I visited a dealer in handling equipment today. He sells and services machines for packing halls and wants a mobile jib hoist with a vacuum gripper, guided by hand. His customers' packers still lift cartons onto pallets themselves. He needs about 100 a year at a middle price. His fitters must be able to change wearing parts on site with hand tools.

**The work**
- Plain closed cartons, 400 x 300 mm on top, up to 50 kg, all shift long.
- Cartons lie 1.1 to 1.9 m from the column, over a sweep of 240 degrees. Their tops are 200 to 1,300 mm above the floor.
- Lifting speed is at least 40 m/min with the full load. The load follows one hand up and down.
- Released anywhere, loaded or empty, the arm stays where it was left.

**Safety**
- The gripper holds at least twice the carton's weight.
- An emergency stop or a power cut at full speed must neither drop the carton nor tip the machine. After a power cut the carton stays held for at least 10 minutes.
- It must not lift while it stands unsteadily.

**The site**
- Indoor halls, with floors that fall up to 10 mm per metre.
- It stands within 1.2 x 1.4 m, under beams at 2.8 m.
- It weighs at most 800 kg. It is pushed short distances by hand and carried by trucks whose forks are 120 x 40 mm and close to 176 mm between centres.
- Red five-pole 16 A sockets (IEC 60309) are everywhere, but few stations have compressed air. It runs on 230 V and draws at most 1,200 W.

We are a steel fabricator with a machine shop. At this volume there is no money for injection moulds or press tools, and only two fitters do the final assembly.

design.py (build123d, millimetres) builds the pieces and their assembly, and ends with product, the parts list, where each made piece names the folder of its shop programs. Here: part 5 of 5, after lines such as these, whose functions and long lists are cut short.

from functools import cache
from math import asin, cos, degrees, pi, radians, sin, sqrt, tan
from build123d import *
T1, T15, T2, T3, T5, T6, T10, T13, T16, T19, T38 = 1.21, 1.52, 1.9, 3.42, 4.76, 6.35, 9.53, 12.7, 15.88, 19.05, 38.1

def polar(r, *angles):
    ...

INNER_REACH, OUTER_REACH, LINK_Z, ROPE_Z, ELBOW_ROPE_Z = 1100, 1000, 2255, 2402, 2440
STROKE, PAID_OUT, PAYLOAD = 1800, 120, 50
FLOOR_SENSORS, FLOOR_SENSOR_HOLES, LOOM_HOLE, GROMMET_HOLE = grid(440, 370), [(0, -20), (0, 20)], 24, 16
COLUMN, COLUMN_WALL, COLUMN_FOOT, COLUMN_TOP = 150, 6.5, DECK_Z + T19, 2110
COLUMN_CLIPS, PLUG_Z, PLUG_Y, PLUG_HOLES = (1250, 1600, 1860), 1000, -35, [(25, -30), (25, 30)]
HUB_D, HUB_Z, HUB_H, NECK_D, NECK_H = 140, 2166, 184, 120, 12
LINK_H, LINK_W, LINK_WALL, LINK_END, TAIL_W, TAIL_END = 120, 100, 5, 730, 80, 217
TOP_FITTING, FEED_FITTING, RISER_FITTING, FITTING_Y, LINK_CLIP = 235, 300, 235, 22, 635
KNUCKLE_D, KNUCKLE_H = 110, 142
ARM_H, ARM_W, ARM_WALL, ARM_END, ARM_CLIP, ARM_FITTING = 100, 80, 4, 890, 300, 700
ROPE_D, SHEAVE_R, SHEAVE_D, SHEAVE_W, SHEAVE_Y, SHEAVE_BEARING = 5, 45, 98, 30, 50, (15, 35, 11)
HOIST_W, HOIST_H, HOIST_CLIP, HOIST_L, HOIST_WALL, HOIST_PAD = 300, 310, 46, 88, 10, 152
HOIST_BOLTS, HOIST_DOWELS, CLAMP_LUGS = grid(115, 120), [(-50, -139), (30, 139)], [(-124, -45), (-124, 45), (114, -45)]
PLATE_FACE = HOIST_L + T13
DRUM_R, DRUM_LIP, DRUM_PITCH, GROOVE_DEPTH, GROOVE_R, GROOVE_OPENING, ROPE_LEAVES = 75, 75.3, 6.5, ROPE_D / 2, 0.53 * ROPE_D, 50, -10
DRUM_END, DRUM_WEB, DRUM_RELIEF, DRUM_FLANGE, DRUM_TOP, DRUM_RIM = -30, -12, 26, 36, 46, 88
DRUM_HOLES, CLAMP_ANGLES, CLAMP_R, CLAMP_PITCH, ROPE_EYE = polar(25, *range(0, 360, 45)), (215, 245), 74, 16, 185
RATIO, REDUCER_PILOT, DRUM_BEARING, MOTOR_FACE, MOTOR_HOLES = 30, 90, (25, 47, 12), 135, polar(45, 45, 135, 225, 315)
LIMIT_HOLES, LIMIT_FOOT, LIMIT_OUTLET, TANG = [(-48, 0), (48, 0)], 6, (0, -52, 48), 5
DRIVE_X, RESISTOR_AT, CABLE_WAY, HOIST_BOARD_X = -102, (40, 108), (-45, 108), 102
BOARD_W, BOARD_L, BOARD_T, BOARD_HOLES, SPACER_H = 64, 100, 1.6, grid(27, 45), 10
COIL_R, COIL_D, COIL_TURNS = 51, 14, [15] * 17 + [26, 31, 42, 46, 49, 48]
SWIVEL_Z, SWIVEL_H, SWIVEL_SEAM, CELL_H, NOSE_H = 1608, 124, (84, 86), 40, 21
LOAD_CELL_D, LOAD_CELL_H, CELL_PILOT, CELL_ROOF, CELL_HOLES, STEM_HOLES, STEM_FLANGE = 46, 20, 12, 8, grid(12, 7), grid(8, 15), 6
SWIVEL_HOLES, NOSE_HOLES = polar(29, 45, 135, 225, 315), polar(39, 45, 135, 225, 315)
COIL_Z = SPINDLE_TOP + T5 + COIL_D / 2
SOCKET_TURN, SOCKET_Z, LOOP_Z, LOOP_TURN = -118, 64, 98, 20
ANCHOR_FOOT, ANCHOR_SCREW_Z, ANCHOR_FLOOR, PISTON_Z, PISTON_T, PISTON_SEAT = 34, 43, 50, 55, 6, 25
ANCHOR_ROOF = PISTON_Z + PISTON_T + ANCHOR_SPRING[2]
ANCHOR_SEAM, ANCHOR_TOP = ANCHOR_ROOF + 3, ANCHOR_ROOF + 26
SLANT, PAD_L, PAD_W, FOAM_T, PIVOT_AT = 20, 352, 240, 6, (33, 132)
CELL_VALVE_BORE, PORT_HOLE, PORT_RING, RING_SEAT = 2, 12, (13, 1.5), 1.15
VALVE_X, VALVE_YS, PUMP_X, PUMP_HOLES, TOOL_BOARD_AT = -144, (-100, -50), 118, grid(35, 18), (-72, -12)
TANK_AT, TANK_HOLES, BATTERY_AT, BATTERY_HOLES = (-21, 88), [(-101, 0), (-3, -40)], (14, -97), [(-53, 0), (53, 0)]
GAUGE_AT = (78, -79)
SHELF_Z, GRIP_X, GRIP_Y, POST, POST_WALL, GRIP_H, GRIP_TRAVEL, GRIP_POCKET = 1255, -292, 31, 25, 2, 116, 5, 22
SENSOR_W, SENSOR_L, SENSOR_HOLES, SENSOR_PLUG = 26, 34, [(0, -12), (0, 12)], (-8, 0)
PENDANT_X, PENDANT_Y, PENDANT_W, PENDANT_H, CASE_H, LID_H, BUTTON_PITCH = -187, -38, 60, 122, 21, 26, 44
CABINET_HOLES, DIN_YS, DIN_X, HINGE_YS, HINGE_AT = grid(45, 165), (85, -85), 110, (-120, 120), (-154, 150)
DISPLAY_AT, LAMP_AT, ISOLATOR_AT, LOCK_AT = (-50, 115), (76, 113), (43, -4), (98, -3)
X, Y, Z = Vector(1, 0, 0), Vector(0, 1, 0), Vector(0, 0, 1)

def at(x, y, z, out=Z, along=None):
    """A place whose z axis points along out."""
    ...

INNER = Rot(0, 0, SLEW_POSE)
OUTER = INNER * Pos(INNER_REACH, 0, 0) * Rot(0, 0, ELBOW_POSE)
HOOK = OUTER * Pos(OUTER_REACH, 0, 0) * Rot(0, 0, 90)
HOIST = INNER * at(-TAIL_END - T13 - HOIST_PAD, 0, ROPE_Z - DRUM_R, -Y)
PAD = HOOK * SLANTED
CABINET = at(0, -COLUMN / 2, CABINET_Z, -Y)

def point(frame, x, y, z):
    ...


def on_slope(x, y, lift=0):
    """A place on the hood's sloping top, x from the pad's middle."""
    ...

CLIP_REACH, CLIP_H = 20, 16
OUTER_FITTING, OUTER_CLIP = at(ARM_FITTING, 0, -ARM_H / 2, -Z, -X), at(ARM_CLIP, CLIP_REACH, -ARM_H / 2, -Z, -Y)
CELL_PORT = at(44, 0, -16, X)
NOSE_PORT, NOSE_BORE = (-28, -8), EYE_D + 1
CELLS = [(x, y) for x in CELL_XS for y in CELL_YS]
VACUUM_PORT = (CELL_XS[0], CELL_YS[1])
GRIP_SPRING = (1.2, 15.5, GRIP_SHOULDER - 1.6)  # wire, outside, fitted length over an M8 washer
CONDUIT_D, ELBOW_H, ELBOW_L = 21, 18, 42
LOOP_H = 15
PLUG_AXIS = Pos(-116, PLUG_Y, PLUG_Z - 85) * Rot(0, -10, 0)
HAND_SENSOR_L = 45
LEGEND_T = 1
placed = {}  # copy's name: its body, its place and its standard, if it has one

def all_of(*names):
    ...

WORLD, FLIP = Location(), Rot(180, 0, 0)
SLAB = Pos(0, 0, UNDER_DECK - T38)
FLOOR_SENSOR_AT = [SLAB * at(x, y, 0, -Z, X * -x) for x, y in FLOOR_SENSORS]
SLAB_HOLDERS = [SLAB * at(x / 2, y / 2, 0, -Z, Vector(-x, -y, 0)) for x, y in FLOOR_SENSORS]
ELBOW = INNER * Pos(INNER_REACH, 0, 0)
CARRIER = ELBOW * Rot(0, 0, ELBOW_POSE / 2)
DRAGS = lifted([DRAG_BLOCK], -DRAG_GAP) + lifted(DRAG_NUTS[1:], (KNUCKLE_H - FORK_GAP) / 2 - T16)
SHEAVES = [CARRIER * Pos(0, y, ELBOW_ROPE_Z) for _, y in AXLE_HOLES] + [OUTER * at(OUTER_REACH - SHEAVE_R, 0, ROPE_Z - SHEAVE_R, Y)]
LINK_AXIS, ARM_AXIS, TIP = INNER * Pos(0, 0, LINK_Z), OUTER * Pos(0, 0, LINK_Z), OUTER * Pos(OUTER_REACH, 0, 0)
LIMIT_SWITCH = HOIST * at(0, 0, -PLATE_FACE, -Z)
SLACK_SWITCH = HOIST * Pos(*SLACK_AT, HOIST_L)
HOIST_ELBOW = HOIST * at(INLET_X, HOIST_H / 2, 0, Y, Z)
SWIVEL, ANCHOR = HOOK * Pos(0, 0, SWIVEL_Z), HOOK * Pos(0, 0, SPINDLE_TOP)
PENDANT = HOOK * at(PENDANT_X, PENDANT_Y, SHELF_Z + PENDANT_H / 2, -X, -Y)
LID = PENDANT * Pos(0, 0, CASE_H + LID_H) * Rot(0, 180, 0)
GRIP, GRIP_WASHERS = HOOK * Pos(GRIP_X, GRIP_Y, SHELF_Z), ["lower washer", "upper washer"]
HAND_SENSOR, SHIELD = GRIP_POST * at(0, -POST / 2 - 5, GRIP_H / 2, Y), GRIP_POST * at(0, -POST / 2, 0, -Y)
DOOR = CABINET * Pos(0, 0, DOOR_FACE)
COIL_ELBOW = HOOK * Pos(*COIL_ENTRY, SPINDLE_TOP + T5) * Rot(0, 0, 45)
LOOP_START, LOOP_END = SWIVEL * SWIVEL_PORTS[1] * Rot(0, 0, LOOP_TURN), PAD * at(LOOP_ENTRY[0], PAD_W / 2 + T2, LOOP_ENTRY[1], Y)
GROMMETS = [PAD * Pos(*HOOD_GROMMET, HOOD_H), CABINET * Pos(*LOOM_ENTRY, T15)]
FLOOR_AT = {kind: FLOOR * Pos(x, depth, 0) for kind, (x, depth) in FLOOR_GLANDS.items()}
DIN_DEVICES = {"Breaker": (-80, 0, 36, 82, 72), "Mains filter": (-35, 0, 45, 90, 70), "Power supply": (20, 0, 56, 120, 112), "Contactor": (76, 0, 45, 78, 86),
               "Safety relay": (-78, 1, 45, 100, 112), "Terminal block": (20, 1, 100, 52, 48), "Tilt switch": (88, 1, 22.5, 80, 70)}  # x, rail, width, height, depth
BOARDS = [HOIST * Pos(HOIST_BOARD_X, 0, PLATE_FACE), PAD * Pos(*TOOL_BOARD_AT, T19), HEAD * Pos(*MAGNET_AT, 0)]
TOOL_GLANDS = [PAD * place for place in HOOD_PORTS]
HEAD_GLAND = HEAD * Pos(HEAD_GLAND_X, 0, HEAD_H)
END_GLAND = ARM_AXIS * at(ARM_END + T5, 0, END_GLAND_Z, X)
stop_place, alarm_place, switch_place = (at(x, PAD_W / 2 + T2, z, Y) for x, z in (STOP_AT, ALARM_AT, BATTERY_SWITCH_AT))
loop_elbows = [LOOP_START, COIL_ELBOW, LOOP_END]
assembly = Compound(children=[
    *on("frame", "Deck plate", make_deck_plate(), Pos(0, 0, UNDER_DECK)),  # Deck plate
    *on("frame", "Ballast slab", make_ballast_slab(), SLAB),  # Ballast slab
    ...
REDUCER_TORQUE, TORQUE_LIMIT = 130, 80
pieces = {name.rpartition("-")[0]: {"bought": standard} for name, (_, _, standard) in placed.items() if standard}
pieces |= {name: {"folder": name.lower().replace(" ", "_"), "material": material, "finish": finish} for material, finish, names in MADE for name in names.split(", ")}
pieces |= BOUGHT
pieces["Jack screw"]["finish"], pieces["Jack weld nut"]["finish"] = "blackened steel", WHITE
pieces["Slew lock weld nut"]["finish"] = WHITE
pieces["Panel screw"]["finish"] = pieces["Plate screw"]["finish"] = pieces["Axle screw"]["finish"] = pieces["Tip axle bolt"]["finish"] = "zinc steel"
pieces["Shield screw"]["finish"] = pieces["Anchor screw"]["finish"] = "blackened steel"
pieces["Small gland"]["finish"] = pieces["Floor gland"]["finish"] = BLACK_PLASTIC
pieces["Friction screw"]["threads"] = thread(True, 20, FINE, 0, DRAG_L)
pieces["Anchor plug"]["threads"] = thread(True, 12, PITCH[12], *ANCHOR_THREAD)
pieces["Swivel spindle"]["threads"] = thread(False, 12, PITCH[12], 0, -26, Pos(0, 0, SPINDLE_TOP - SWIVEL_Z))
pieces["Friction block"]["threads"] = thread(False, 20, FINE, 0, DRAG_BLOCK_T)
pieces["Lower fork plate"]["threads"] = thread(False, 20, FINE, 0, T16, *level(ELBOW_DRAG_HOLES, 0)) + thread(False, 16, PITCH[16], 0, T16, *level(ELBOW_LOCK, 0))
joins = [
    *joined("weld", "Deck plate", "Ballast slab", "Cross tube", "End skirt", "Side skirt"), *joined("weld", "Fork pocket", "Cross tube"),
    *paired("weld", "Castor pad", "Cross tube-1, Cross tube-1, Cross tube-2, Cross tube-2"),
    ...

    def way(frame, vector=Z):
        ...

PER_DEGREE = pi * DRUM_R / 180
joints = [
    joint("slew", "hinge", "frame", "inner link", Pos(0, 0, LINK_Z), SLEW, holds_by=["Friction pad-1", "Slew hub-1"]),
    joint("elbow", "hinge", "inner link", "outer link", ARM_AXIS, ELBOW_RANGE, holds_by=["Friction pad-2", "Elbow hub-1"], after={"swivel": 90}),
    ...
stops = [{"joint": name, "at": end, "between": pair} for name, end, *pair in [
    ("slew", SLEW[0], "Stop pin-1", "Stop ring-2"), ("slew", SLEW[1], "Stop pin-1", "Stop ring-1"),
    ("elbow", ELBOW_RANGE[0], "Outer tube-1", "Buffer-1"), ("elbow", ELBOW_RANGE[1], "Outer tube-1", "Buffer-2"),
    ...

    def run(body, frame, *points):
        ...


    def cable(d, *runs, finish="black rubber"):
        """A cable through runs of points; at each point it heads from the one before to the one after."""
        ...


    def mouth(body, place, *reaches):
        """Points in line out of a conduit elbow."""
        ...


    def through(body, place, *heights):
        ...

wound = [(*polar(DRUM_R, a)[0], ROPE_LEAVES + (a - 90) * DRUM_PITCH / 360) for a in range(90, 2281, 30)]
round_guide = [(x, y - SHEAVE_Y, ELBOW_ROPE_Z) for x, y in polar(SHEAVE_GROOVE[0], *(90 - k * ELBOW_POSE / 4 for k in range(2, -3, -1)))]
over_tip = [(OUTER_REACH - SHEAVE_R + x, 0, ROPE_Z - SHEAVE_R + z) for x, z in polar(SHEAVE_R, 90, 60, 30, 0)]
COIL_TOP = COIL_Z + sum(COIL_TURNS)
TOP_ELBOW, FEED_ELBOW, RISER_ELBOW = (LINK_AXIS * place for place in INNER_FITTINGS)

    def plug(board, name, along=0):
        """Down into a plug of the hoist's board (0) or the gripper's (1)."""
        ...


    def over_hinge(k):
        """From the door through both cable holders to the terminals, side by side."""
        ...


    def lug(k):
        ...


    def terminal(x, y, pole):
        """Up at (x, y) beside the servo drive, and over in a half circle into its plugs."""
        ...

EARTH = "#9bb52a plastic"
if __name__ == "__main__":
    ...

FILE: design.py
    # Supply: 230 V 10 A from one phase of the plug, through isolator, breaker, filter and contactor to the servo drive (750 W, 16 A peak; 1.5 mm2 cores).
    # 24 V 20 A, taken ahead of the contactor. Fused at 4 A: safety relay, tilt switch, floor sensors, display, lamp, the hoist's board, the drive's logic; at 10 A, on 2.5 mm2 cores: the gripper.
    # Stop button: two pairs on a lead of their own through loop, slip ring, coil and conduits to the safety relay's two channels; they pass no board.
    # The safety relay opens the drive's quick stop input at once, which ramps the rope to rest in 0.3 s (stop category 1); 0.5 s later it opens the contactor, both channels of safe torque off, and the brake.
    # Brake (0.5 A): safety relay, its own core, the drive's brake relay, coil with varistor. A drive fault or loss of the mains opens that line at full speed: the rope anchor takes that jolt.
    # Motor and encoder: servo drive, by their own leads. Resistor: the drive's chopper. The boards and the drive share an RS-485 bus, which only asks for speed.
    # The encoder's limits end the lift first. The limit switch's cams open 15 mm of rope later, give or take 5, on the drive's two inhibit inputs; the coil would go solid at 55.
    # In series with the upper cam, against lifting: tilt switch, the four floor sensors, and by a pair in the coil the load cell's limit contact and the battery's charged contact.
    # In series with the lower cam, against lowering: the slack rope switch. A floor sensor closes once its corner is jacked 3 mm above where the castor carries it.
    # Overload: the load cell's limit contact opens after half a second at 110 % of the rated load, and the drive's own torque limit ends the lift without it.
    # Buffer battery: the tool's board, the alarm and the pump (7.5 A), which the block's first vacuum switch starts; it keeps the pump going for 15 minutes without the supply.
    # Its on/off input is closed by the battery switch and the third vacuum switch, on the pad's side, in series: with no load on the pad, the gripper goes dead with the isolator.
    # Alarm: the block's second vacuum switch, or the battery's supply-loss contact. The check valve holds the reservoir, and the latching valve stays as it is without current.
    # Load cell (by the cell plug), grip sensor, hand sensor (no hand, no lift), push buttons, second vacuum switch: inputs of the tool's board; the valve's two coils: its outputs.
    cables = [
        # Wire rope 5 mm, 19 x 7, 16 kN: from the drum over both links to the swivel, and the turns on the drum
        cable(ROPE_D, run("inner link", HOIST, wound[0], (60, DRUM_R, ROPE_LEAVES)), run("inner link", ELBOW, (-120, 6, ELBOW_ROPE_Z - 2)), run("sheave carrier", CARRIER, *round_guide),
              run("outer link", OUTER, (120, 6, ELBOW_ROPE_Z - 3), (OUTER_REACH - SHEAVE_R - 40, 1.5, ROPE_Z + 1.5), *over_tip), finish="steel"),
        cable(ROPE_D, through("outer link", HOOK, ROPE_Z - SHEAVE_R), through("rope end", ANCHOR, ANCHOR_TOP + 70), finish="steel"),
        cable(ROPE_D, run("drum", HOIST, *wound, *[(*polar(r, ROPE_EYE + a)[0], z) for r, a, z in [(76, -40, 31), (78, -14, 32), (79, -4, 34), (79, 0, 41), (78, 4, 48)]],
                          *[(*p, DRUM_TOP + 2.6) for p in polar(CLAMP_R, ROPE_EYE + 14, *CLAMP_ANGLES, 260)]), finish="steel"),
        # Conduits; the second sags under the elbow, so that it has slack with the arm straight
        cable(CONDUIT_D, through("frame", FLOOR_AT["conduit"], 8, 30), run("frame", WORLD, (30, -188, 1030), (70, -150, 955), (92, -80, 935), (93, -15, 990), (91, 0, 1090)),
              run("frame", WORLD, *[(COLUMN / 2 + CLIP_H, 0, z) for z in (COLUMN_CLIPS[0] - 20, COLUMN_CLIPS[0] + 20, COLUMN_CLIPS[1], COLUMN_CLIPS[2] - 20, COLUMN_CLIPS[2] + 10)],
                  (97, -12, 1910), (112, -42, 1936), (134, -88, 1940)),
              run("inner link", INNER, (300, -118, 1914), (378, -158, 1912), (434, -162, 1944), (454, -122, 2008), (398, -42, 2092), (345, 8, 2150)), mouth("inner link", RISER_ELBOW, 10, -25)),
        cable(CONDUIT_D, mouth("inner link", FEED_ELBOW, -25, 10), run("inner link", INNER, (450, -FITTING_Y, 2168), *[(LINK_CLIP + x, -FITTING_Y, LINK_Z - LINK_H / 2 - CLIP_H) for x in (-25, 10)],
                                                                      (724, -22, 2141), (800, -21, 2108), (908, -16, 2080), (1030, 4, 2058), (1130, -4, 2052)),
              run("outer link", OUTER, (100, 46, 2078), (190, 14, 2148), *[(ARM_CLIP + x, 0, LINK_Z - ARM_H / 2 - CLIP_H) for x in (-15, 20)], (480, 0, 2172)), mouth("outer link", ARM_AXIS * OUTER_FITTING, 10, -25)),
        cable(CONDUIT_D, mouth("inner link", HOIST_ELBOW, -25, 15), run("inner link", INNER, (-385, -135, 2505), (-305, -150, 2500), (-228, -125, 2445), (-198, -92, 2370), (-148, -84, 2280),
                                                                       (-57, -86, 2242), (40, -88, 2256), (118, -80, 2296)), mouth("inner link", TOP_ELBOW, 15, -25)),
        # Cores between the fittings inside the links, and the coil's tails
        *[cable(7, through("inner link", elbow, 10, -25), through("inner link", TOP_ELBOW, -25, 10)) for elbow in (FEED_ELBOW, RISER_ELBOW)],
        cable(12, through("outer link", ARM_AXIS * OUTER_FITTING, 12, -6), run("outer link", ARM_AXIS, (ARM_FITTING + 60, 0, 0)), through("outer link", END_GLAND, -30, -8, 30),
              run("outer link", HOOK, (-3, COIL_R + 2, COIL_TOP - 2))),
        cable(12, run("hook", HOOK, (4, COIL_R - 1, COIL_Z + 1)), run("hook", COIL_ELBOW, (28, 0, LOOP_H), (4, 0, LOOP_H))),
        cable(6, through("hook", COIL_ELBOW, 10, -8), run("hook", HOOK, (-13, 7, SWIVEL_Z + 109))),
        # Swivel unit to the gripper: the loop enters behind the hood, near the pivot's axis, and has slack for the whole tilt
        cable(COIL_D, run("swivel", LOOP_START, (4, 0, LOOP_H), (26, 0, LOOP_H)), run("swivel", HOOK, (75, 25, 1649), branch := (98, 56, 1610)),
              run("tool", HOOK, (108, 104, 1554), (86, 136, 1496)), run("tool", LOOP_END, (30, 0, LOOP_H), (4, 0, LOOP_H))),
        cable(6, run("swivel", SWIVEL, (21, 0, LOOP_Z - 6)), through("swivel", LOOP_START, -6, 10)),
        # From the loop: the bus to the board, 24 V and the lift inhibit's pair to the battery, and the stop circuit's four cores to the button
        cable(4, through("tool", LOOP_END * Pos(4, 0, 0), 10, -10), run("tool", PAD, (40, 70, 97), (18, 36, 78), (-20, 22, 62)), plug(1, "supply", 3)),
        cable(6, through("tool", LOOP_END * Pos(-1, -3.5, 0), 10, -10), run("tool", PAD, (30, 68, 102), (8, 40, 88), (-18, 4, 82), (-10, -50, 76), (-8, -76, 70))),
        cable(5, through("tool", LOOP_END * Pos(-3, 2.5, 0), 10, -10), run("tool", PAD, (28, 76, 95), (4, 54, 84), (-40, 48, 78), (-112, 50, 76)), through("tool", PAD * stop_place, -52, -40)),
        # Load cell: its limit contact by the side socket into the loop; its supply and signal by the cell plug to the board
        cable(4, run("swivel", SWIVEL, (LOAD_CELL_D / 2, 0, -20), (37, 0, -20))),
        cable(4, through("swivel", SWIVEL * CELL_PORT * Pos(0, -4, 0), 3, 8), run("swivel", HOOK, (72, 14, 1603), branch)),
        cable(3, run("swivel", SWIVEL, (-13, 19, -20), (-24, 16, -21), (-29, 5, -23), (*NOSE_PORT, -35), (*NOSE_PORT, -CELL_H))),
        cable(5, through("swivel", SWIVEL * at(*NOSE_PORT, -CELL_H - 5, -Z), 52, 58), through("tool", GROMMETS[0], 5, -8), run("tool", PAD, (-34, -35, 84)), plug(1, "load cell")),
        # Bonding lead from a screw of the cell cover to the gauge's metal foot: it takes the pad's static charge past bush and load cell
        cable(4, run("swivel", SWIVEL, (*NOSE_HOLES[0], -CELL_H - 7), (36, 36, -CELL_H - 26)), run("tool", HOOK, (56, 14, 1510), (58, -36, 1504)), run("tool", PAD * on_slope(*GAUGE_AT), (0, 18, 6), (0, 9, 5))),
        cable(5, run("tool", BOARDS[2], (*SENSOR_PLUG, SPACER_H + BOARD_T + 4)), through("tool", HEAD_GLAND, -8, 24), run("tool", HOOK, (-264, GRIP_Y, 1476), (-243, GRIP_Y, 1490), (-216, GRIP_Y, 1476)),
              through("tool", TOOL_GLANDS[1], 30, 20, -6, -14), run("tool", PAD, (-140, 15, 92), (-108, -15, 75)), plug(1, "grip")),
        *[cable(2, run("tool", PENDANT, (x, -22, 21), (x, -12, 12), (x, 12, 12), (x, 22, 21)), finish="grey plastic") for x in (-4, 4)],
        cable(5, run("tool", PENDANT, (0, 22, 19), (-18, 36, CASE_H / 2), (-34, 36, CASE_H / 2)), run("tool", HOOK, (-203, 10, 1385), (-211, 8, 1455), (-198, 12, 1497), (-158, 18, 1519), (-112, 20, 1506)),
              through("tool", TOOL_GLANDS[0], 30, 20, -6, -14), run("tool", PAD, (-80, 4, 82)), plug(1, "inputs", 4), finish="grey plastic"),
        cable(4, through("tool", HAND_SENSOR, HAND_SENSOR_L, HAND_SENSOR_L + 10), run("tool", HOOK, (-222, 148, 1312), (-204, 130, 1312), (-210, 102, 1315), (-208, 82, 1319)),
              through("tool", TOOL_GLANDS[2], 24, 10, -10), run("tool", PAD, (-160, 60, 46), (-158, 30, 66), (-118, 0, 74)), plug(1, "inputs", -9)),
        # Inside the gripper: hoses from the valve block to pump, reservoir and gauge; leads from the battery to pump, board, block and its switch; valve, vacuum switch and alarm
        cable(16, run("tool", PAD, (PUMP_X - 48, -62, T19 + 36), (40, -62, T19 + 36), (-30, -64, 54), (-88, -75, 44), (VALVE_X + 26, -76, T19 + 24)), finish="blue plastic"),
        cable(10, run("tool", PAD, (TANK_AT[0] - 99, TANK_AT[1] - 18, T19 + 39), (-141, 59, 54), (-151, 36, 47), (VALVE_X - 8, 10, T19 + 24), (VALVE_X - 8, -2, T19 + 24)), finish="blue plastic"),
        cable(4, through("tool", PAD * on_slope(*GAUGE_AT), -9, -13), run("tool", PAD, (64, -76, 87), (40, -72, 85), (-30, -68, 82), (-100, -64, 78), (VALVE_X + 10, -64, T19 + 36)), finish="blue plastic"),
        cable(6, run("tool", PAD, (BATTERY_AT[0] + 48, BATTERY_AT[1], 60), (PUMP_X - 42, BATTERY_AT[1], 60))),
        cable(4, run("tool", PAD, (BATTERY_AT[0] - 34, -76, 70), (-21, -40, 70), (-34, -2, 68)), plug(1, "supply", -4)),
        cable(5, run("tool", PAD, (BATTERY_AT[0] - 48, -110, 62), (-80, -110, 60), (VALVE_X + 20, -110, T19 + 31))),
        cable(4, through("tool", PAD * switch_place, -40, -52), run("tool", PAD, (-74, 44, 106), (-92, 0, 108), (-78, -56, 98), (-56, -88, 76), (BATTERY_AT[0] - 48, -92, 70))),
        cable(4, run("tool", PAD, (VALVE_X, -11, T19 + 52), (-134, 6, 72), (-106, 15, 64)), plug(1, "outputs")),
        cable(4, run("tool", PAD, (VALVE_X + 14, -12, T19 + 36), (-122, -11, 66), (-104, -11, 62)), plug(1, "inputs", -2)),
        cable(4, through("tool", PAD * alarm_place, -40, -50), run("tool", PAD, (-132, 20, 34), (VALVE_X + 12, -8, T19 + 14))),
        # Inside the hoist: the loom, which parts into mains, safety lead (quick stop, safe torque off, brake feed, lift inhibit) and the board's supply
        cable(12, through("inner link", HOIST_ELBOW, 10, -12), run("inner link", HOIST, (-41, 114, 35), (-41, 108, 80), loom := (-41, 108, 122))),
        cable(8, run("inner link", HOIST, loom, (-44, 107, 180)), terminal(-50, 100, 54)),
        cable(7, run("inner link", HOIST, loom, (-44, 94, 180)), terminal(-52, 76, 43)),
        cable(5, run("inner link", HOIST, loom, (-20, 104, 152), (60, 80, 175), (118, 36, 155)), plug(0, "supply")),
        # Motor, brake, encoder, bus and resistor
        cable(8, run("inner link", HOIST, (4, 56, MOTOR_FACE + 76), (-2, 78, MOTOR_FACE + 78), (-24, 84, MOTOR_FACE + 86), (-42, 64, 236)), terminal(-48, 54, 32)[1:]),
        cable(5, run("inner link", HOIST, (-12, 48, MOTOR_FACE + 78), (-36, 46, 220)), terminal(-54, 36, 18)),
        cable(6, run("inner link", HOIST, (-10, 45, MOTOR_FACE + 141), (-32, 42, 282), (-60, 16, 290)), terminal(-54, 6, -16)[3:]),
        cable(5, plug(0, "link")[::-1], run("inner link", HOIST, (110, -20, 170), (20, -66, 200), (-42, -52, 222)), terminal(-54, -42, -27)),
        cable(4, run("inner link", HOIST, (RESISTOR_AT[0] - 30, RESISTOR_AT[1], PLATE_FACE + 18), (-8, 92, 138), (-60, 72, 162), (DRIVE_X + 26, 60, 170))),
        # Limit switch and slack rope switch, to the drive's inhibit inputs
        cable(5, through("inner link", LIMIT_SWITCH * at(*LIMIT_OUTLET, -Y), 0, 10), run("inner link", HOIST, (-28, 96, -142), (-53, 104, -110), (-53, 104, -80), (-53, 104, 80), (-53, 104, 115),
                                                                       (-60, 60, 150), (-62, -44, 212)), terminal(-62, -60, -46)),
        cable(4, run("inner link", SLACK_SWITCH, (-15, 15, -10), (-30, 15, -12)), run("inner link", HOIST, (-15, 122, 66), (-46, 120, 70), (-52, 113, 86), (-52, 113, 115),
                                                                                       (-68, 72, 156), (-68, -34, 218)), terminal(-68, -50, -37)),
        # Cabinet: mains lead, signal lead, and the wiring from device to device
        cable(10, through("frame", PLUG_AXIS, -66, -72), run("frame", WORLD, (-92, -72, 806), (-62, -125, 840), (-46, -156, 960)), through("frame", FLOOR_AT["mains"], 30, -10),
              run("frame", CABINET, (-30, -140, 70), (-10, DIN_YS[1] - 26, 25))),
        cable(10, run("frame", CABINET, (55, DIN_YS[1] - 26, 25), (57, -140, 70)), through("frame", FLOOR_AT["signal"], -10, 28), run("frame", WORLD, (47, -178, 1045), (46, -174, 1008))),
        cable(12, run("frame", CABINET, (20, DIN_YS[1] - 26, 25), (10, -142, 75)), through("frame", FLOOR_AT["conduit"], -10, 8)),
        *[cable(6, run("frame", CABINET, (x, DIN_YS[0] - height / 2, 30), (x, 8, 30), (-20 + 20 * k, -35, 28), (-20 + 20 * k, DIN_YS[1] + 26, 25)), finish="grey plastic")
          for k, (x, _, _, height, _) in enumerate(list(DIN_DEVICES.values())[:4])],
        cable(6, run("frame", CABINET, (-56, DIN_YS[1], 35), (-30, DIN_YS[1], 25)), finish="grey plastic"),
        cable(5, run("frame", CABINET, (77, DIN_YS[1], 25), (70, DIN_YS[1], 25)), finish="grey plastic"),
        *[cable(5, run("door", DOOR, (x, y, -depth), (0.8 * x - 7, 0.8 * y + 7, -51), (-36, 33 + 6 * k, -32)), over_hinge(k + 1), finish="grey plastic")
          for k, ((x, y), depth) in enumerate([(ISOLATOR_AT, 42), (LAMP_AT, 42 - LEGEND_T), (DISPLAY_AT, 40)])],
        # Floor sensors: under the slab to its middle, and as one loom up the column to the terminals
        *[cable(4, run("frame", sensor, (16, 0, 8), (30, 0, 8)), run("frame", holder, (-12, 0, 5), (12, 0, 5)), run("frame", SLAB, (x / 16, y / 16, -16), (x / 140, y / 140, 0), (x / 140, y / 140, 70)))
          for sensor, holder, (x, y) in zip(FLOOR_SENSOR_AT, SLAB_HOLDERS, FLOOR_SENSORS)],
        cable(8, through("frame", SLAB, 70, 120), run("frame", CABINET, (40, -140, -60), (50, -40, -46)), through("frame", GROMMETS[1], -12, 4), run("frame", CABINET, (56, -44, 32), (56, DIN_YS[1] + 26, 32))),
        # Earth wires, 2.5 mm2: door, cabinet, frame and hoist each have their own lug, on a serrated washer and a bare pad
        cable(3.6, lug(1), over_hinge(0), finish=EARTH),

        *[cable(3.6, lug(k), run("frame", CABINET, (x, -126, 14), (x, DIN_YS[1] - 26, 20)), finish=EARTH) for k, x in ((0, 66), (2, -25))],
        cable(3.6, lug(3), run("inner link", HOIST, (-62, 122, 125), (DRIVE_X + 14, 80, 160)), finish=EARTH),
    ]

    def put(names, source, travel, **more):
        return [{"put": all_of(*names.split(", ")), "from": tuple(source), "travel": travel, **more}]

    def one_by_one(names, source, travel):
        return [step for name in all_of(*names.split(", ")) for step in put(name, source, travel)]

    def fit(names, travel=60, side=Z):
        """Each copy comes in along its own axis; copies of one piece that come the same way share a step."""
        steps = {}
        for name in all_of(*names.split(", ")):
            steps.setdefault((name.rpartition("-")[0], tuple(round(v, 4) + 0 for v in way(placed[name][1], side))), []).append(name)
        return [{"put": copies, "from": way(placed[copies[0]][1], side), "travel": travel} for copies in steps.values()]

    def span(name, first, last):
        return ", ".join(f"{name}-{k}" for k in range(first, last + 1))

    def group(name, first, *steps, source=None, travel=0, **more):
        built = {"group": name, "steps": [{"put": all_of(*first.split(", "))}, *sum(steps, [])]}
        return [built, {"put": [f"@{name}"], **({"from": tuple(source), "travel": travel} if source else {}), **more}]

    def sheave(k, source, travel, *spacers):
        axis = SHEAVES[k - 1]
        return group(f"sheave {k}", f"Sheave-{k}", put(f"Sheave bearing inner-{k}, Sheave bearing outer-{k}", way(axis), 30), fit(", ".join([f"Sheave circlip-{k}", *spacers]), 20), source=source, travel=travel)

    def drag(k):
        return group(f"friction cartridge {k}", f"Friction screw-{k}", fit(f"Friction spring-{k}, Friction pad-{k}", 50, -Z), source=way(DRAGS[k - 1]), travel=60) + fit(f"Friction nut-{k}", 50)

    UP, DOWN, FRONT = Z, -Z, -Y
    OUT, ARM_OUT, MOTOR_SIDE, PAD_UP, PAD_ACROSS = map(Vector, (way(INNER, X), way(OUTER, X), way(HOIST), way(PAD), way(PAD, Y)))
    # Each weldment is bored, tapped and painted before anything is fitted to it; rope, conduits and wires go in before the covers over them; a press holds the anchor plug in against its spring: no step names these
    order = [
        {"put": ["Deck plate-1"]}, *put("Ballast slab", DOWN, 60), *put("Cross tube", DOWN, 90), *put("End skirt", DOWN, 90), *put("Side skirt", DOWN, 90),
        *put("Fork pocket", DOWN, 100), *put("Castor pad", DOWN, 40), *put("Jack lug", DOWN, 40), *fit("Jack weld nut", 40),
        *[step for k in (1, 2) for step in put(f"Fixed castor-{k}, Front wheel-{k}", DOWN, 60) + put(f"Castor plate-{k}, Castor fork-{k}, Rear wheel-{k}", DOWN, 60)], *fit("Castor bolt", 30),
        *fit(f"Floor sensor, Floor sensor screw, {span('Cable holder', 3, 6)}", 30),
        *[step for k in (1, 2, 3, 4) for step in group(f"jack {k}", f"Jack screw-{k}", put(f"Jack lock nut-{k}", DOWN, 190), source=UP, travel=180)],
        *put("Foot nut", DOWN, 40), *put("Jack foot", DOWN, 30),
        *group("rail", "Push rail", put("Crossbar", DOWN, 760), put("Rail foot", DOWN, 20), source=UP, travel=50), *fit("Rail bolt", 30),
        *group("column", "Foot flange", put("Column", UP, 50), put("Gusset", UP, 50), put("Slew flange-1", UP, 30), put("Slew lock weld nut", DOWN, 30), source=UP, travel=60),
        *fit("Foot washer, Foot bolt", 70), *fit("Levelling nut, Levelling screw", 60), *fit("Rating plate, Plate screw, Spirit level, Level screw", 20),
        *group("spindle", "Slew flange-2", put("Slew spindle", UP, 40), put("Friction block", UP, 20), source=UP, travel=30), *fit("Stop sleeve, Stop ring, Slew bolt, Stop bolt", 100), *one_by_one("Slew bolt nut", DOWN, 40), *fit("Slew lock nut, Slew lock screw", 90),
        *group("inner link", "Slew hub", put("Inner tube", OUT, 60), put("Tail tube", -OUT, 60), put("Hoist seat", -OUT, 30), put("Link flange-1", OUT, 30), put("Stop pin", DOWN, 130),
               put("Slew bearing cone-1, Slew bearing cup-1", DOWN, 50), put("Slew seal", DOWN, 20), put("Slew bearing cone-2, Slew bearing cup-2", UP, 60), source=UP, travel=200),
        *fit("Slew bearing nut, Key port plug-1, Key port plug-2", 40), *group("cap", "Hub cap", put("Cap ring", DOWN, 15), source=UP, travel=20), *drag(1), *fit("Grease nipple-1", 30),
        *group("fork", "Link flange-2", put("Fork web", OUT, 30), put("Lower fork plate", DOWN, 30), put("Upper fork plate", UP, 30), put("Buffer plate", OUT, 280), source=OUT, travel=40),
        *[step for first in (1, 4) for step in fit(f"{span('Flange bolt', first, first + 2)}, {span('Flange nut', first, first + 2)}", 55)], *fit("Buffer", 20),
        *group("outer link", "Elbow hub", put("Outer tube", ARM_OUT, 60), put("End cap", ARM_OUT, 20), put("Cheek", UP, 30), put("Collar plate", DOWN, 30), put("Tie plate", UP, 30),
               put("Elbow bearing cone-1, Elbow bearing cup-1", DOWN, 50), put("Elbow bearing cone-2, Elbow bearing cup-2", UP, 50), fit("Elbow seal", 20, -Z), source=ARM_OUT, travel=160),
        *put("Elbow pin", UP, 220), *fit("Pin screw", 40), *put("Elbow sleeve", DOWN, 60), *fit("Elbow bearing nut", 30), *drag(2), *drag(3), *fit("Elbow lock nut, Elbow lock screw", 80), *fit("Grease nipple-2", 30),
        *group("sheave carrier", "Carrier hub", fit("Guide plate, Carrier screw, Sheave axle, Axle screw", 40), source=UP, travel=70), *fit("Shaft circlip-1", 20),
        *sheave(1, UP, 60), *sheave(2, UP, 60), *fit("Sheave spacer-1, Sheave spacer-2, Keeper plate, Keeper screw with thread lock", 40),
        *sheave(3, ARM_OUT, 140, "Sheave spacer-3", "Sheave spacer-4"), *fit("Tip axle", 90), *fit("Tip axle washer, Tip axle bolt", 40), *fit("Rope guard, Guard screw", 30),
        *group("collar", "Tip collar", fit("Rope bush", 40), source=DOWN, travel=30), *fit("Collar screw", 50), *fit("Coil gland-1", 20),
        *group("hoist", "Hoist body", fit("Plate dowel, Eye bolt, Conduit elbow-1", 30), fit("Port insert, Insert set screw", 40),
               group("winch", "Motor plate", put("Reducer case, Reducer output, Reducer input", MOTOR_SIDE, 120), fit("Reducer screw", 30),
                     put("Motor stator, Motor rotor, Motor brake, Motor encoder", MOTOR_SIDE, 50), fit("Motor screw, Input set screw", 40),
                     group("drum", "Drum", fit("Rope clamp, Clamp screw", 30), source=-MOTOR_SIDE, travel=90),
                     group("guide", "Rope guide", fit("Guide pin", 45), path=[[0, 0, -2.6], tuple(MOTOR_SIDE * -50)]),
                     put("Drum flange", -MOTOR_SIDE, 20), put("Drum shaft", -MOTOR_SIDE, 20), fit("Drum screw", 50), fit("Guide rod", 190, -Z), fit("Rod screw", 30),
                     fit("Slack rope switch", 30, -Z), fit("Switch screw", 35),
                     source=MOTOR_SIDE, travel=220),
               put("Bearing plate", -MOTOR_SIDE, 80), fit("End plate screw", 40), put("Drum bearing inner, Drum bearing outer", -MOTOR_SIDE, 30), fit("Shaft circlip-2", 20),
               put("Limit switch, Limit switch shaft", -MOTOR_SIDE, 20), fit("Limit switch screw", 30),
               fit("Servo drive, Brake resistor, Drive screw with thread lock, Earth washer-4, Earth lug-4, Earth screw-2", 30), fit(f"{span('Board spacer', 1, 4)}, Control board-1, {span('Board screw', 1, 4)}", 20),
               source=-OUT, travel=40),
        *fit("Seat screw", 35), *fit("Motor cover, End cover", 240), *fit("Cover screw", 20), *[step for k in (3, 4, 2, 5) for step in fit(f"Conduit elbow-{k}", 20)], *fit("Conduit clip, Clip screw", 20),
        *group("hanging tool", "Swivel housing", fit("Service socket", 20), put("Loop elbow-1, Elbow nipple-1", way(loop_elbows[0]), 30),
               group("swivel spindle", "Swivel spindle", put("Slip ring core, Slip ring case", UP, 80), fit("Ring set screw", 15), source=UP, travel=130), fit("Ring tab screw with thread lock", 90),
               put("Swivel bearing inner-2, Swivel bearing outer-2", DOWN, 60), put("Bearing spacer", DOWN, 50),
               put("Swivel bearing inner-1, Swivel bearing outer-1", DOWN, 40), fit("Swivel nut, Key port plug-3", 30), put("Coil plate", UP, 20), put("Loop elbow-2, Elbow nipple-2", UP, 20),
               group("rope anchor", "Anchor tube", put("Anchor cap", UP, 20), put("Anchor spring", DOWN, 240), group("anchor rod", "Anchor rod", put("Anchor piston", UP, 250), source=DOWN, travel=270),
                     put("Anchor plug", DOWN, 30), fit("Anchor screw", 20), source=UP, travel=40),
               group("rope end", "Rope stud", put("Stud nut", DOWN, 50), source=UP, travel=40),
               group("load cell", "Cell housing", put("Load cell", DOWN, 50), fit("Load cell screw, Cell socket", 30), source=DOWN, travel=20), fit("Cell housing screw", 50),
               group("stem", "Stem", fit("Pivot bush, Pivot sleeve", 30), source=DOWN, travel=30), fit("Stem screw", 160), put("Cell cover", DOWN, 150), fit("Cell cover screw, Cell plug, Nose screw", 20),
               group("gripper", "Pad plate", put("Suction sheet", -PAD_UP, 10), fit("Cell valve", 15), put("Foam suction pad", -PAD_UP, 10),
                     fit(f"{span('Board spacer', 5, 8)}, Control board-2, {span('Board screw', 5, 8)}", 20),
                     fit("Hanger, Hanger screw with thread lock, Vacuum pump, Vacuum reservoir, Buffer battery, Pump screw with thread lock, Port ring, Vacuum valve block, Valve screw", 110),
                     group("hood", "Hood", fit(f"Clinch nut-9, Clinch nut-10, {span('Small gland', 1, 3)}, Vacuum gauge, Grommet-1, {span('Small gland nut', 1, 4)}", 15), source=PAD_UP, travel=150),
                     fit("Hood screw", 20),
                     group("handlebar", "Console", put("Grip post", UP, 20), put("Head plate", UP, 20), put("Bar strut", DOWN, 20), put("Handlebar", way(HOOK, -Y), 30),
                           group("grip", "Grip sleeve", fit("Grip rod", 130), fit("Grip pin", 40), fit("Grip washer-2, Grip spring-2", 40), fit("Grip washer-1, Grip spring-1", 40, -Z), source=way(HOOK, -X), travel=60),
                           fit("Grip rod screw with thread lock, Grip magnet", 30), fit("Hand sensor", 40), fit("Sensor nut, Grip shield, Shield screw", 20), source=way(PAD, -X), travel=30),
                     fit("Console screw", 20), put("Bar block", way(PAD, X), 45), fit("Block screw, Bar set screw, Tube plug", 30),
                     fit("Board spacer-9, Board spacer-10, Hall sensor board, Board screw-9, Board screw-10", 20),
                     group("head", "Grip head", fit("Small gland-4, Small gland nut-5", 50), source=UP, travel=30), fit("Head screw", 45),
                     group("pendant", "Pendant lid", fit("Push button, Button nut", 35), put("Pendant case", way(LID), 20), fit("Lid screw", 40), source=way(HOOK, -X), travel=110), fit("Pendant screw", 25),
                     group("far panel", "Far panel", fit("Stop button, Panel nut-4, Vacuum alarm, Panel nut-5, Battery switch", 45), fit("Panel nut-6", 45),
                           put("Loop elbow-3, Elbow nipple-3", PAD_ACROSS, 20), fit("Large gland nut-2", 15), source=PAD_ACROSS, travel=50),
                     put("Tie rod", -PAD_ACROSS, 250), fit(span("Panel screw", 9, 13), 20), source=DOWN, travel=90),
               fit("Stem bolt, Stem nut", 50), fit("Tilt pin", 140, -Z), fit(f"Near panel, {span('Panel screw', 1, 8)}", 20),
               source=DOWN, travel=100),
        *put("Coiled cable", way(HOOK, -Y), 150, in_place="threaded"), *put("Carton", -PAD_UP, 30),
        *group("cabinet", "Cabinet shell", put("Cabinet roof", UP, 20), put("Cabinet floor", DOWN, 20), fit(f"Rail clinch nut, {span('Clinch nut', 1, 4)}, Cable holder-2, Grommet-2", 40), fit("Earth stud-1", 20, -Z), source=FRONT, travel=30),
        *fit("Cabinet screw, Earth washer-1, Earth washer-3, Earth lug-1, Earth nut-1, Earth lug-3, Earth screw-1, DIN rail, DIN rail screw", 190), *fit(", ".join(DIN_DEVICES), 190), *fit("Floor gland, Conduit fitting, Floor gland nut, Large gland nut-1", 20),
        *group("door", "Door", fit(span("Clinch nut", 5, 8), 10), fit("Earth stud-2", 20, -Z), put("Door gasket", -FRONT, 30), fit("Earth washer-2, Earth lug-2, Earth nut-2, Cable holder-1, Display, Legend plate, Pilot lamp", 50), put("Isolator, Isolator knob", FRONT, 50), put("Lock case, Lock barrel", FRONT, 20),
               fit(span("Panel nut", 1, 3), 50), put("Lock cam", -FRONT, 10), fit("Cam screw", 15), path=[[-7, 0, 0], [0, -80, 0]]),
        *[step for k in (1, 2) for step in put(f"Fixed hinge leaf-{k}, Door hinge leaf-{k}", -X, 20)], *fit("Shell hinge screw, Door hinge screw", 20),
        *put("Mains plug, Mains connector", -X, 30), *fit("Plug screw", 20),
    ]

    bodies = {}
    for name, (body, _, _) in placed.items():
        bodies.setdefault(body, []).append(name)
    EFFICIENCY = 0.94
    product = {
        "name": "Mobile intelligent hoist: servo lift assist on a folding jib, with vacuum gripper",
        "yearly": 100,
        "pieces": pieces, "bodies": bodies, "joins": joins, "joints": joints, "stops": stops, "cables": cables, "order": order,
        # Folding the elbow also takes up or gives about 20 mm of rope; the carrier is swung by the rope's pull, and lags with its friction
        "couples": [{"follows": "lift", "drive": "drum", "ratio": PER_DEGREE, "drum": "Drum-1"},
                    {"follows": "sheave carrier", "drive": "elbow", "ratio": 0.5, "cable": True},
                    {"follows": "rotor", "drive": "drum", "ratio": RATIO, "between": ["Reducer input-1", "Reducer output-1"], "unit": True},
                    {"follows": "rope guide", "drive": "drum", "ratio": DRUM_PITCH / 360, "between": ["Guide pin-1", "Drum-1"]}],
        # The servo drive limits the motor's peak to what the base bears: 1070 N in the rope, against 1930 N that would tip it off its jacks at full reach.
        # Left on the castors it would tip at 830 N, so the floor sensors let it lift only with all four corners on their jacks.
        "drives": [{"joint": "drum", "by": ["Motor stator-1", "Motor rotor-1"], "rated": round(2.39 * RATIO * EFFICIENCY), "peak": TORQUE_LIMIT,
                    "speed": 3000 * 6 / RATIO, "brake": True}],
        # The rated load pulls 490 N on the pad, 680 N in a quick stop, and 880 to 1040 N when the brake falls at full speed; the anchor then gives 55 to 86 mm, at 1550 N in the rope at most.
        # The pump shuts the valves of 27 open cells (162 l/min): a load must cover five. The small carton covers six, is held by 278 N, and may weigh 13 kg.
        "tools": [{"on": "Foam suction pad-1", "at": point(PAD, -10, 0, -T3 - FOAM_T), "payload_kg": PAYLOAD}],
        # The coiled cable only stretches like a spring: it hangs round the rope by its two tails and carries no load
        "springs": [{"copy": "Coiled cable-1", "from": ["outer link", point(HOOK, 0, 0, COIL_TOP + COIL_D / 2)], "to": ["hook", point(HOOK, 0, 0, COIL_Z - COIL_D / 2)]},
                    {"copy": "Anchor spring-1", "from": ["rope end", point(ANCHOR, 0, 0, PISTON_Z + PISTON_T)], "to": ["hook", point(ANCHOR, 0, 0, ANCHOR_ROOF)]},
                    {"copy": "Grip spring-1", "from": ["tool", point(GRIP, 0, 0, 0)], "to": ["lower washer", point(GRIP, 0, 0, GRIP_SPRING[2])]},
                    {"copy": "Grip spring-2", "from": ["tool", point(GRIP, 0, 0, GRIP_H)], "to": ["upper washer", point(GRIP, 0, 0, GRIP_H - GRIP_SPRING[2])]}],
        "followers": [{"joint": "lower washer", "between": ["Grip washer-1", "Grip sleeve-1"], "toward": 1},
                      {"joint": "upper washer", "between": ["Grip washer-2", "Grip sleeve-1"], "toward": -1}],
        "carries": [{"on": ["Pad plate-1"], "newtons": PAYLOAD * 9.81}],
        "show": [{"move": {"drum": 650 / PER_DEGREE, "grip": -4, "elbow": 35}, "seconds": 1.5},
                 {"move": {"drum": 0, "grip": 4, "swivel": 90}, "seconds": 1.3},
                 {"move": {"slew": -105, "elbow": 130, "swivel": 180, "grip": 0}, "seconds": 2},
                 {"move": {"drum": 1185 / PER_DEGREE, "grip": -4}, "seconds": 1.8},
                 {"move": {"drum": 1204 / PER_DEGREE, "tilt": SLANT, "grip": 0}, "seconds": 0.6},
                 {"move": {"drum": 400 / PER_DEGREE, "tilt": 0, "grip": 4}, "seconds": 1.3},
                 {"move": {"drum": 0, "slew": 0, "elbow": 0, "swivel": 0, "grip": 0}, "seconds": 2}],
        "spec": {"grams": 670000, "volts": 230, "watts": 1200, "loads": [{"on": "Pad plate-1", "newtons": PAYLOAD * 9.81, "way": [0, 0, -1]}],
                 "flows": [{"of": "air", "bar": 0.7, "in": point(PAD, *CELLS[-1], -T3 - 1), "out": point(PAD, *VACUUM_PORT, T19 - 2), "bore": CELL_VALVE_BORE}]},
        "tolerances": {
            "Hoist body": {"features": [{"at": [x, y, side * (HOIST_L - 5)], "position": 0.04} for x, y in HOIST_DOWELS for side in (-1, 1)]},
            **{name: {"features": [{"at": [x, y, T13 / 2], "position": 0.04} for x, y in HOIST_DOWELS]} for name in ("Motor plate", "Bearing plate")},
            **{name: {"features": [{"at": [0, 0, z], "size": "JS7", "ra": 1.6} for z in (15, height - 15)]} for name, height in (("Slew hub", HUB_H), ("Elbow hub", KNUCKLE_H))}},
    }
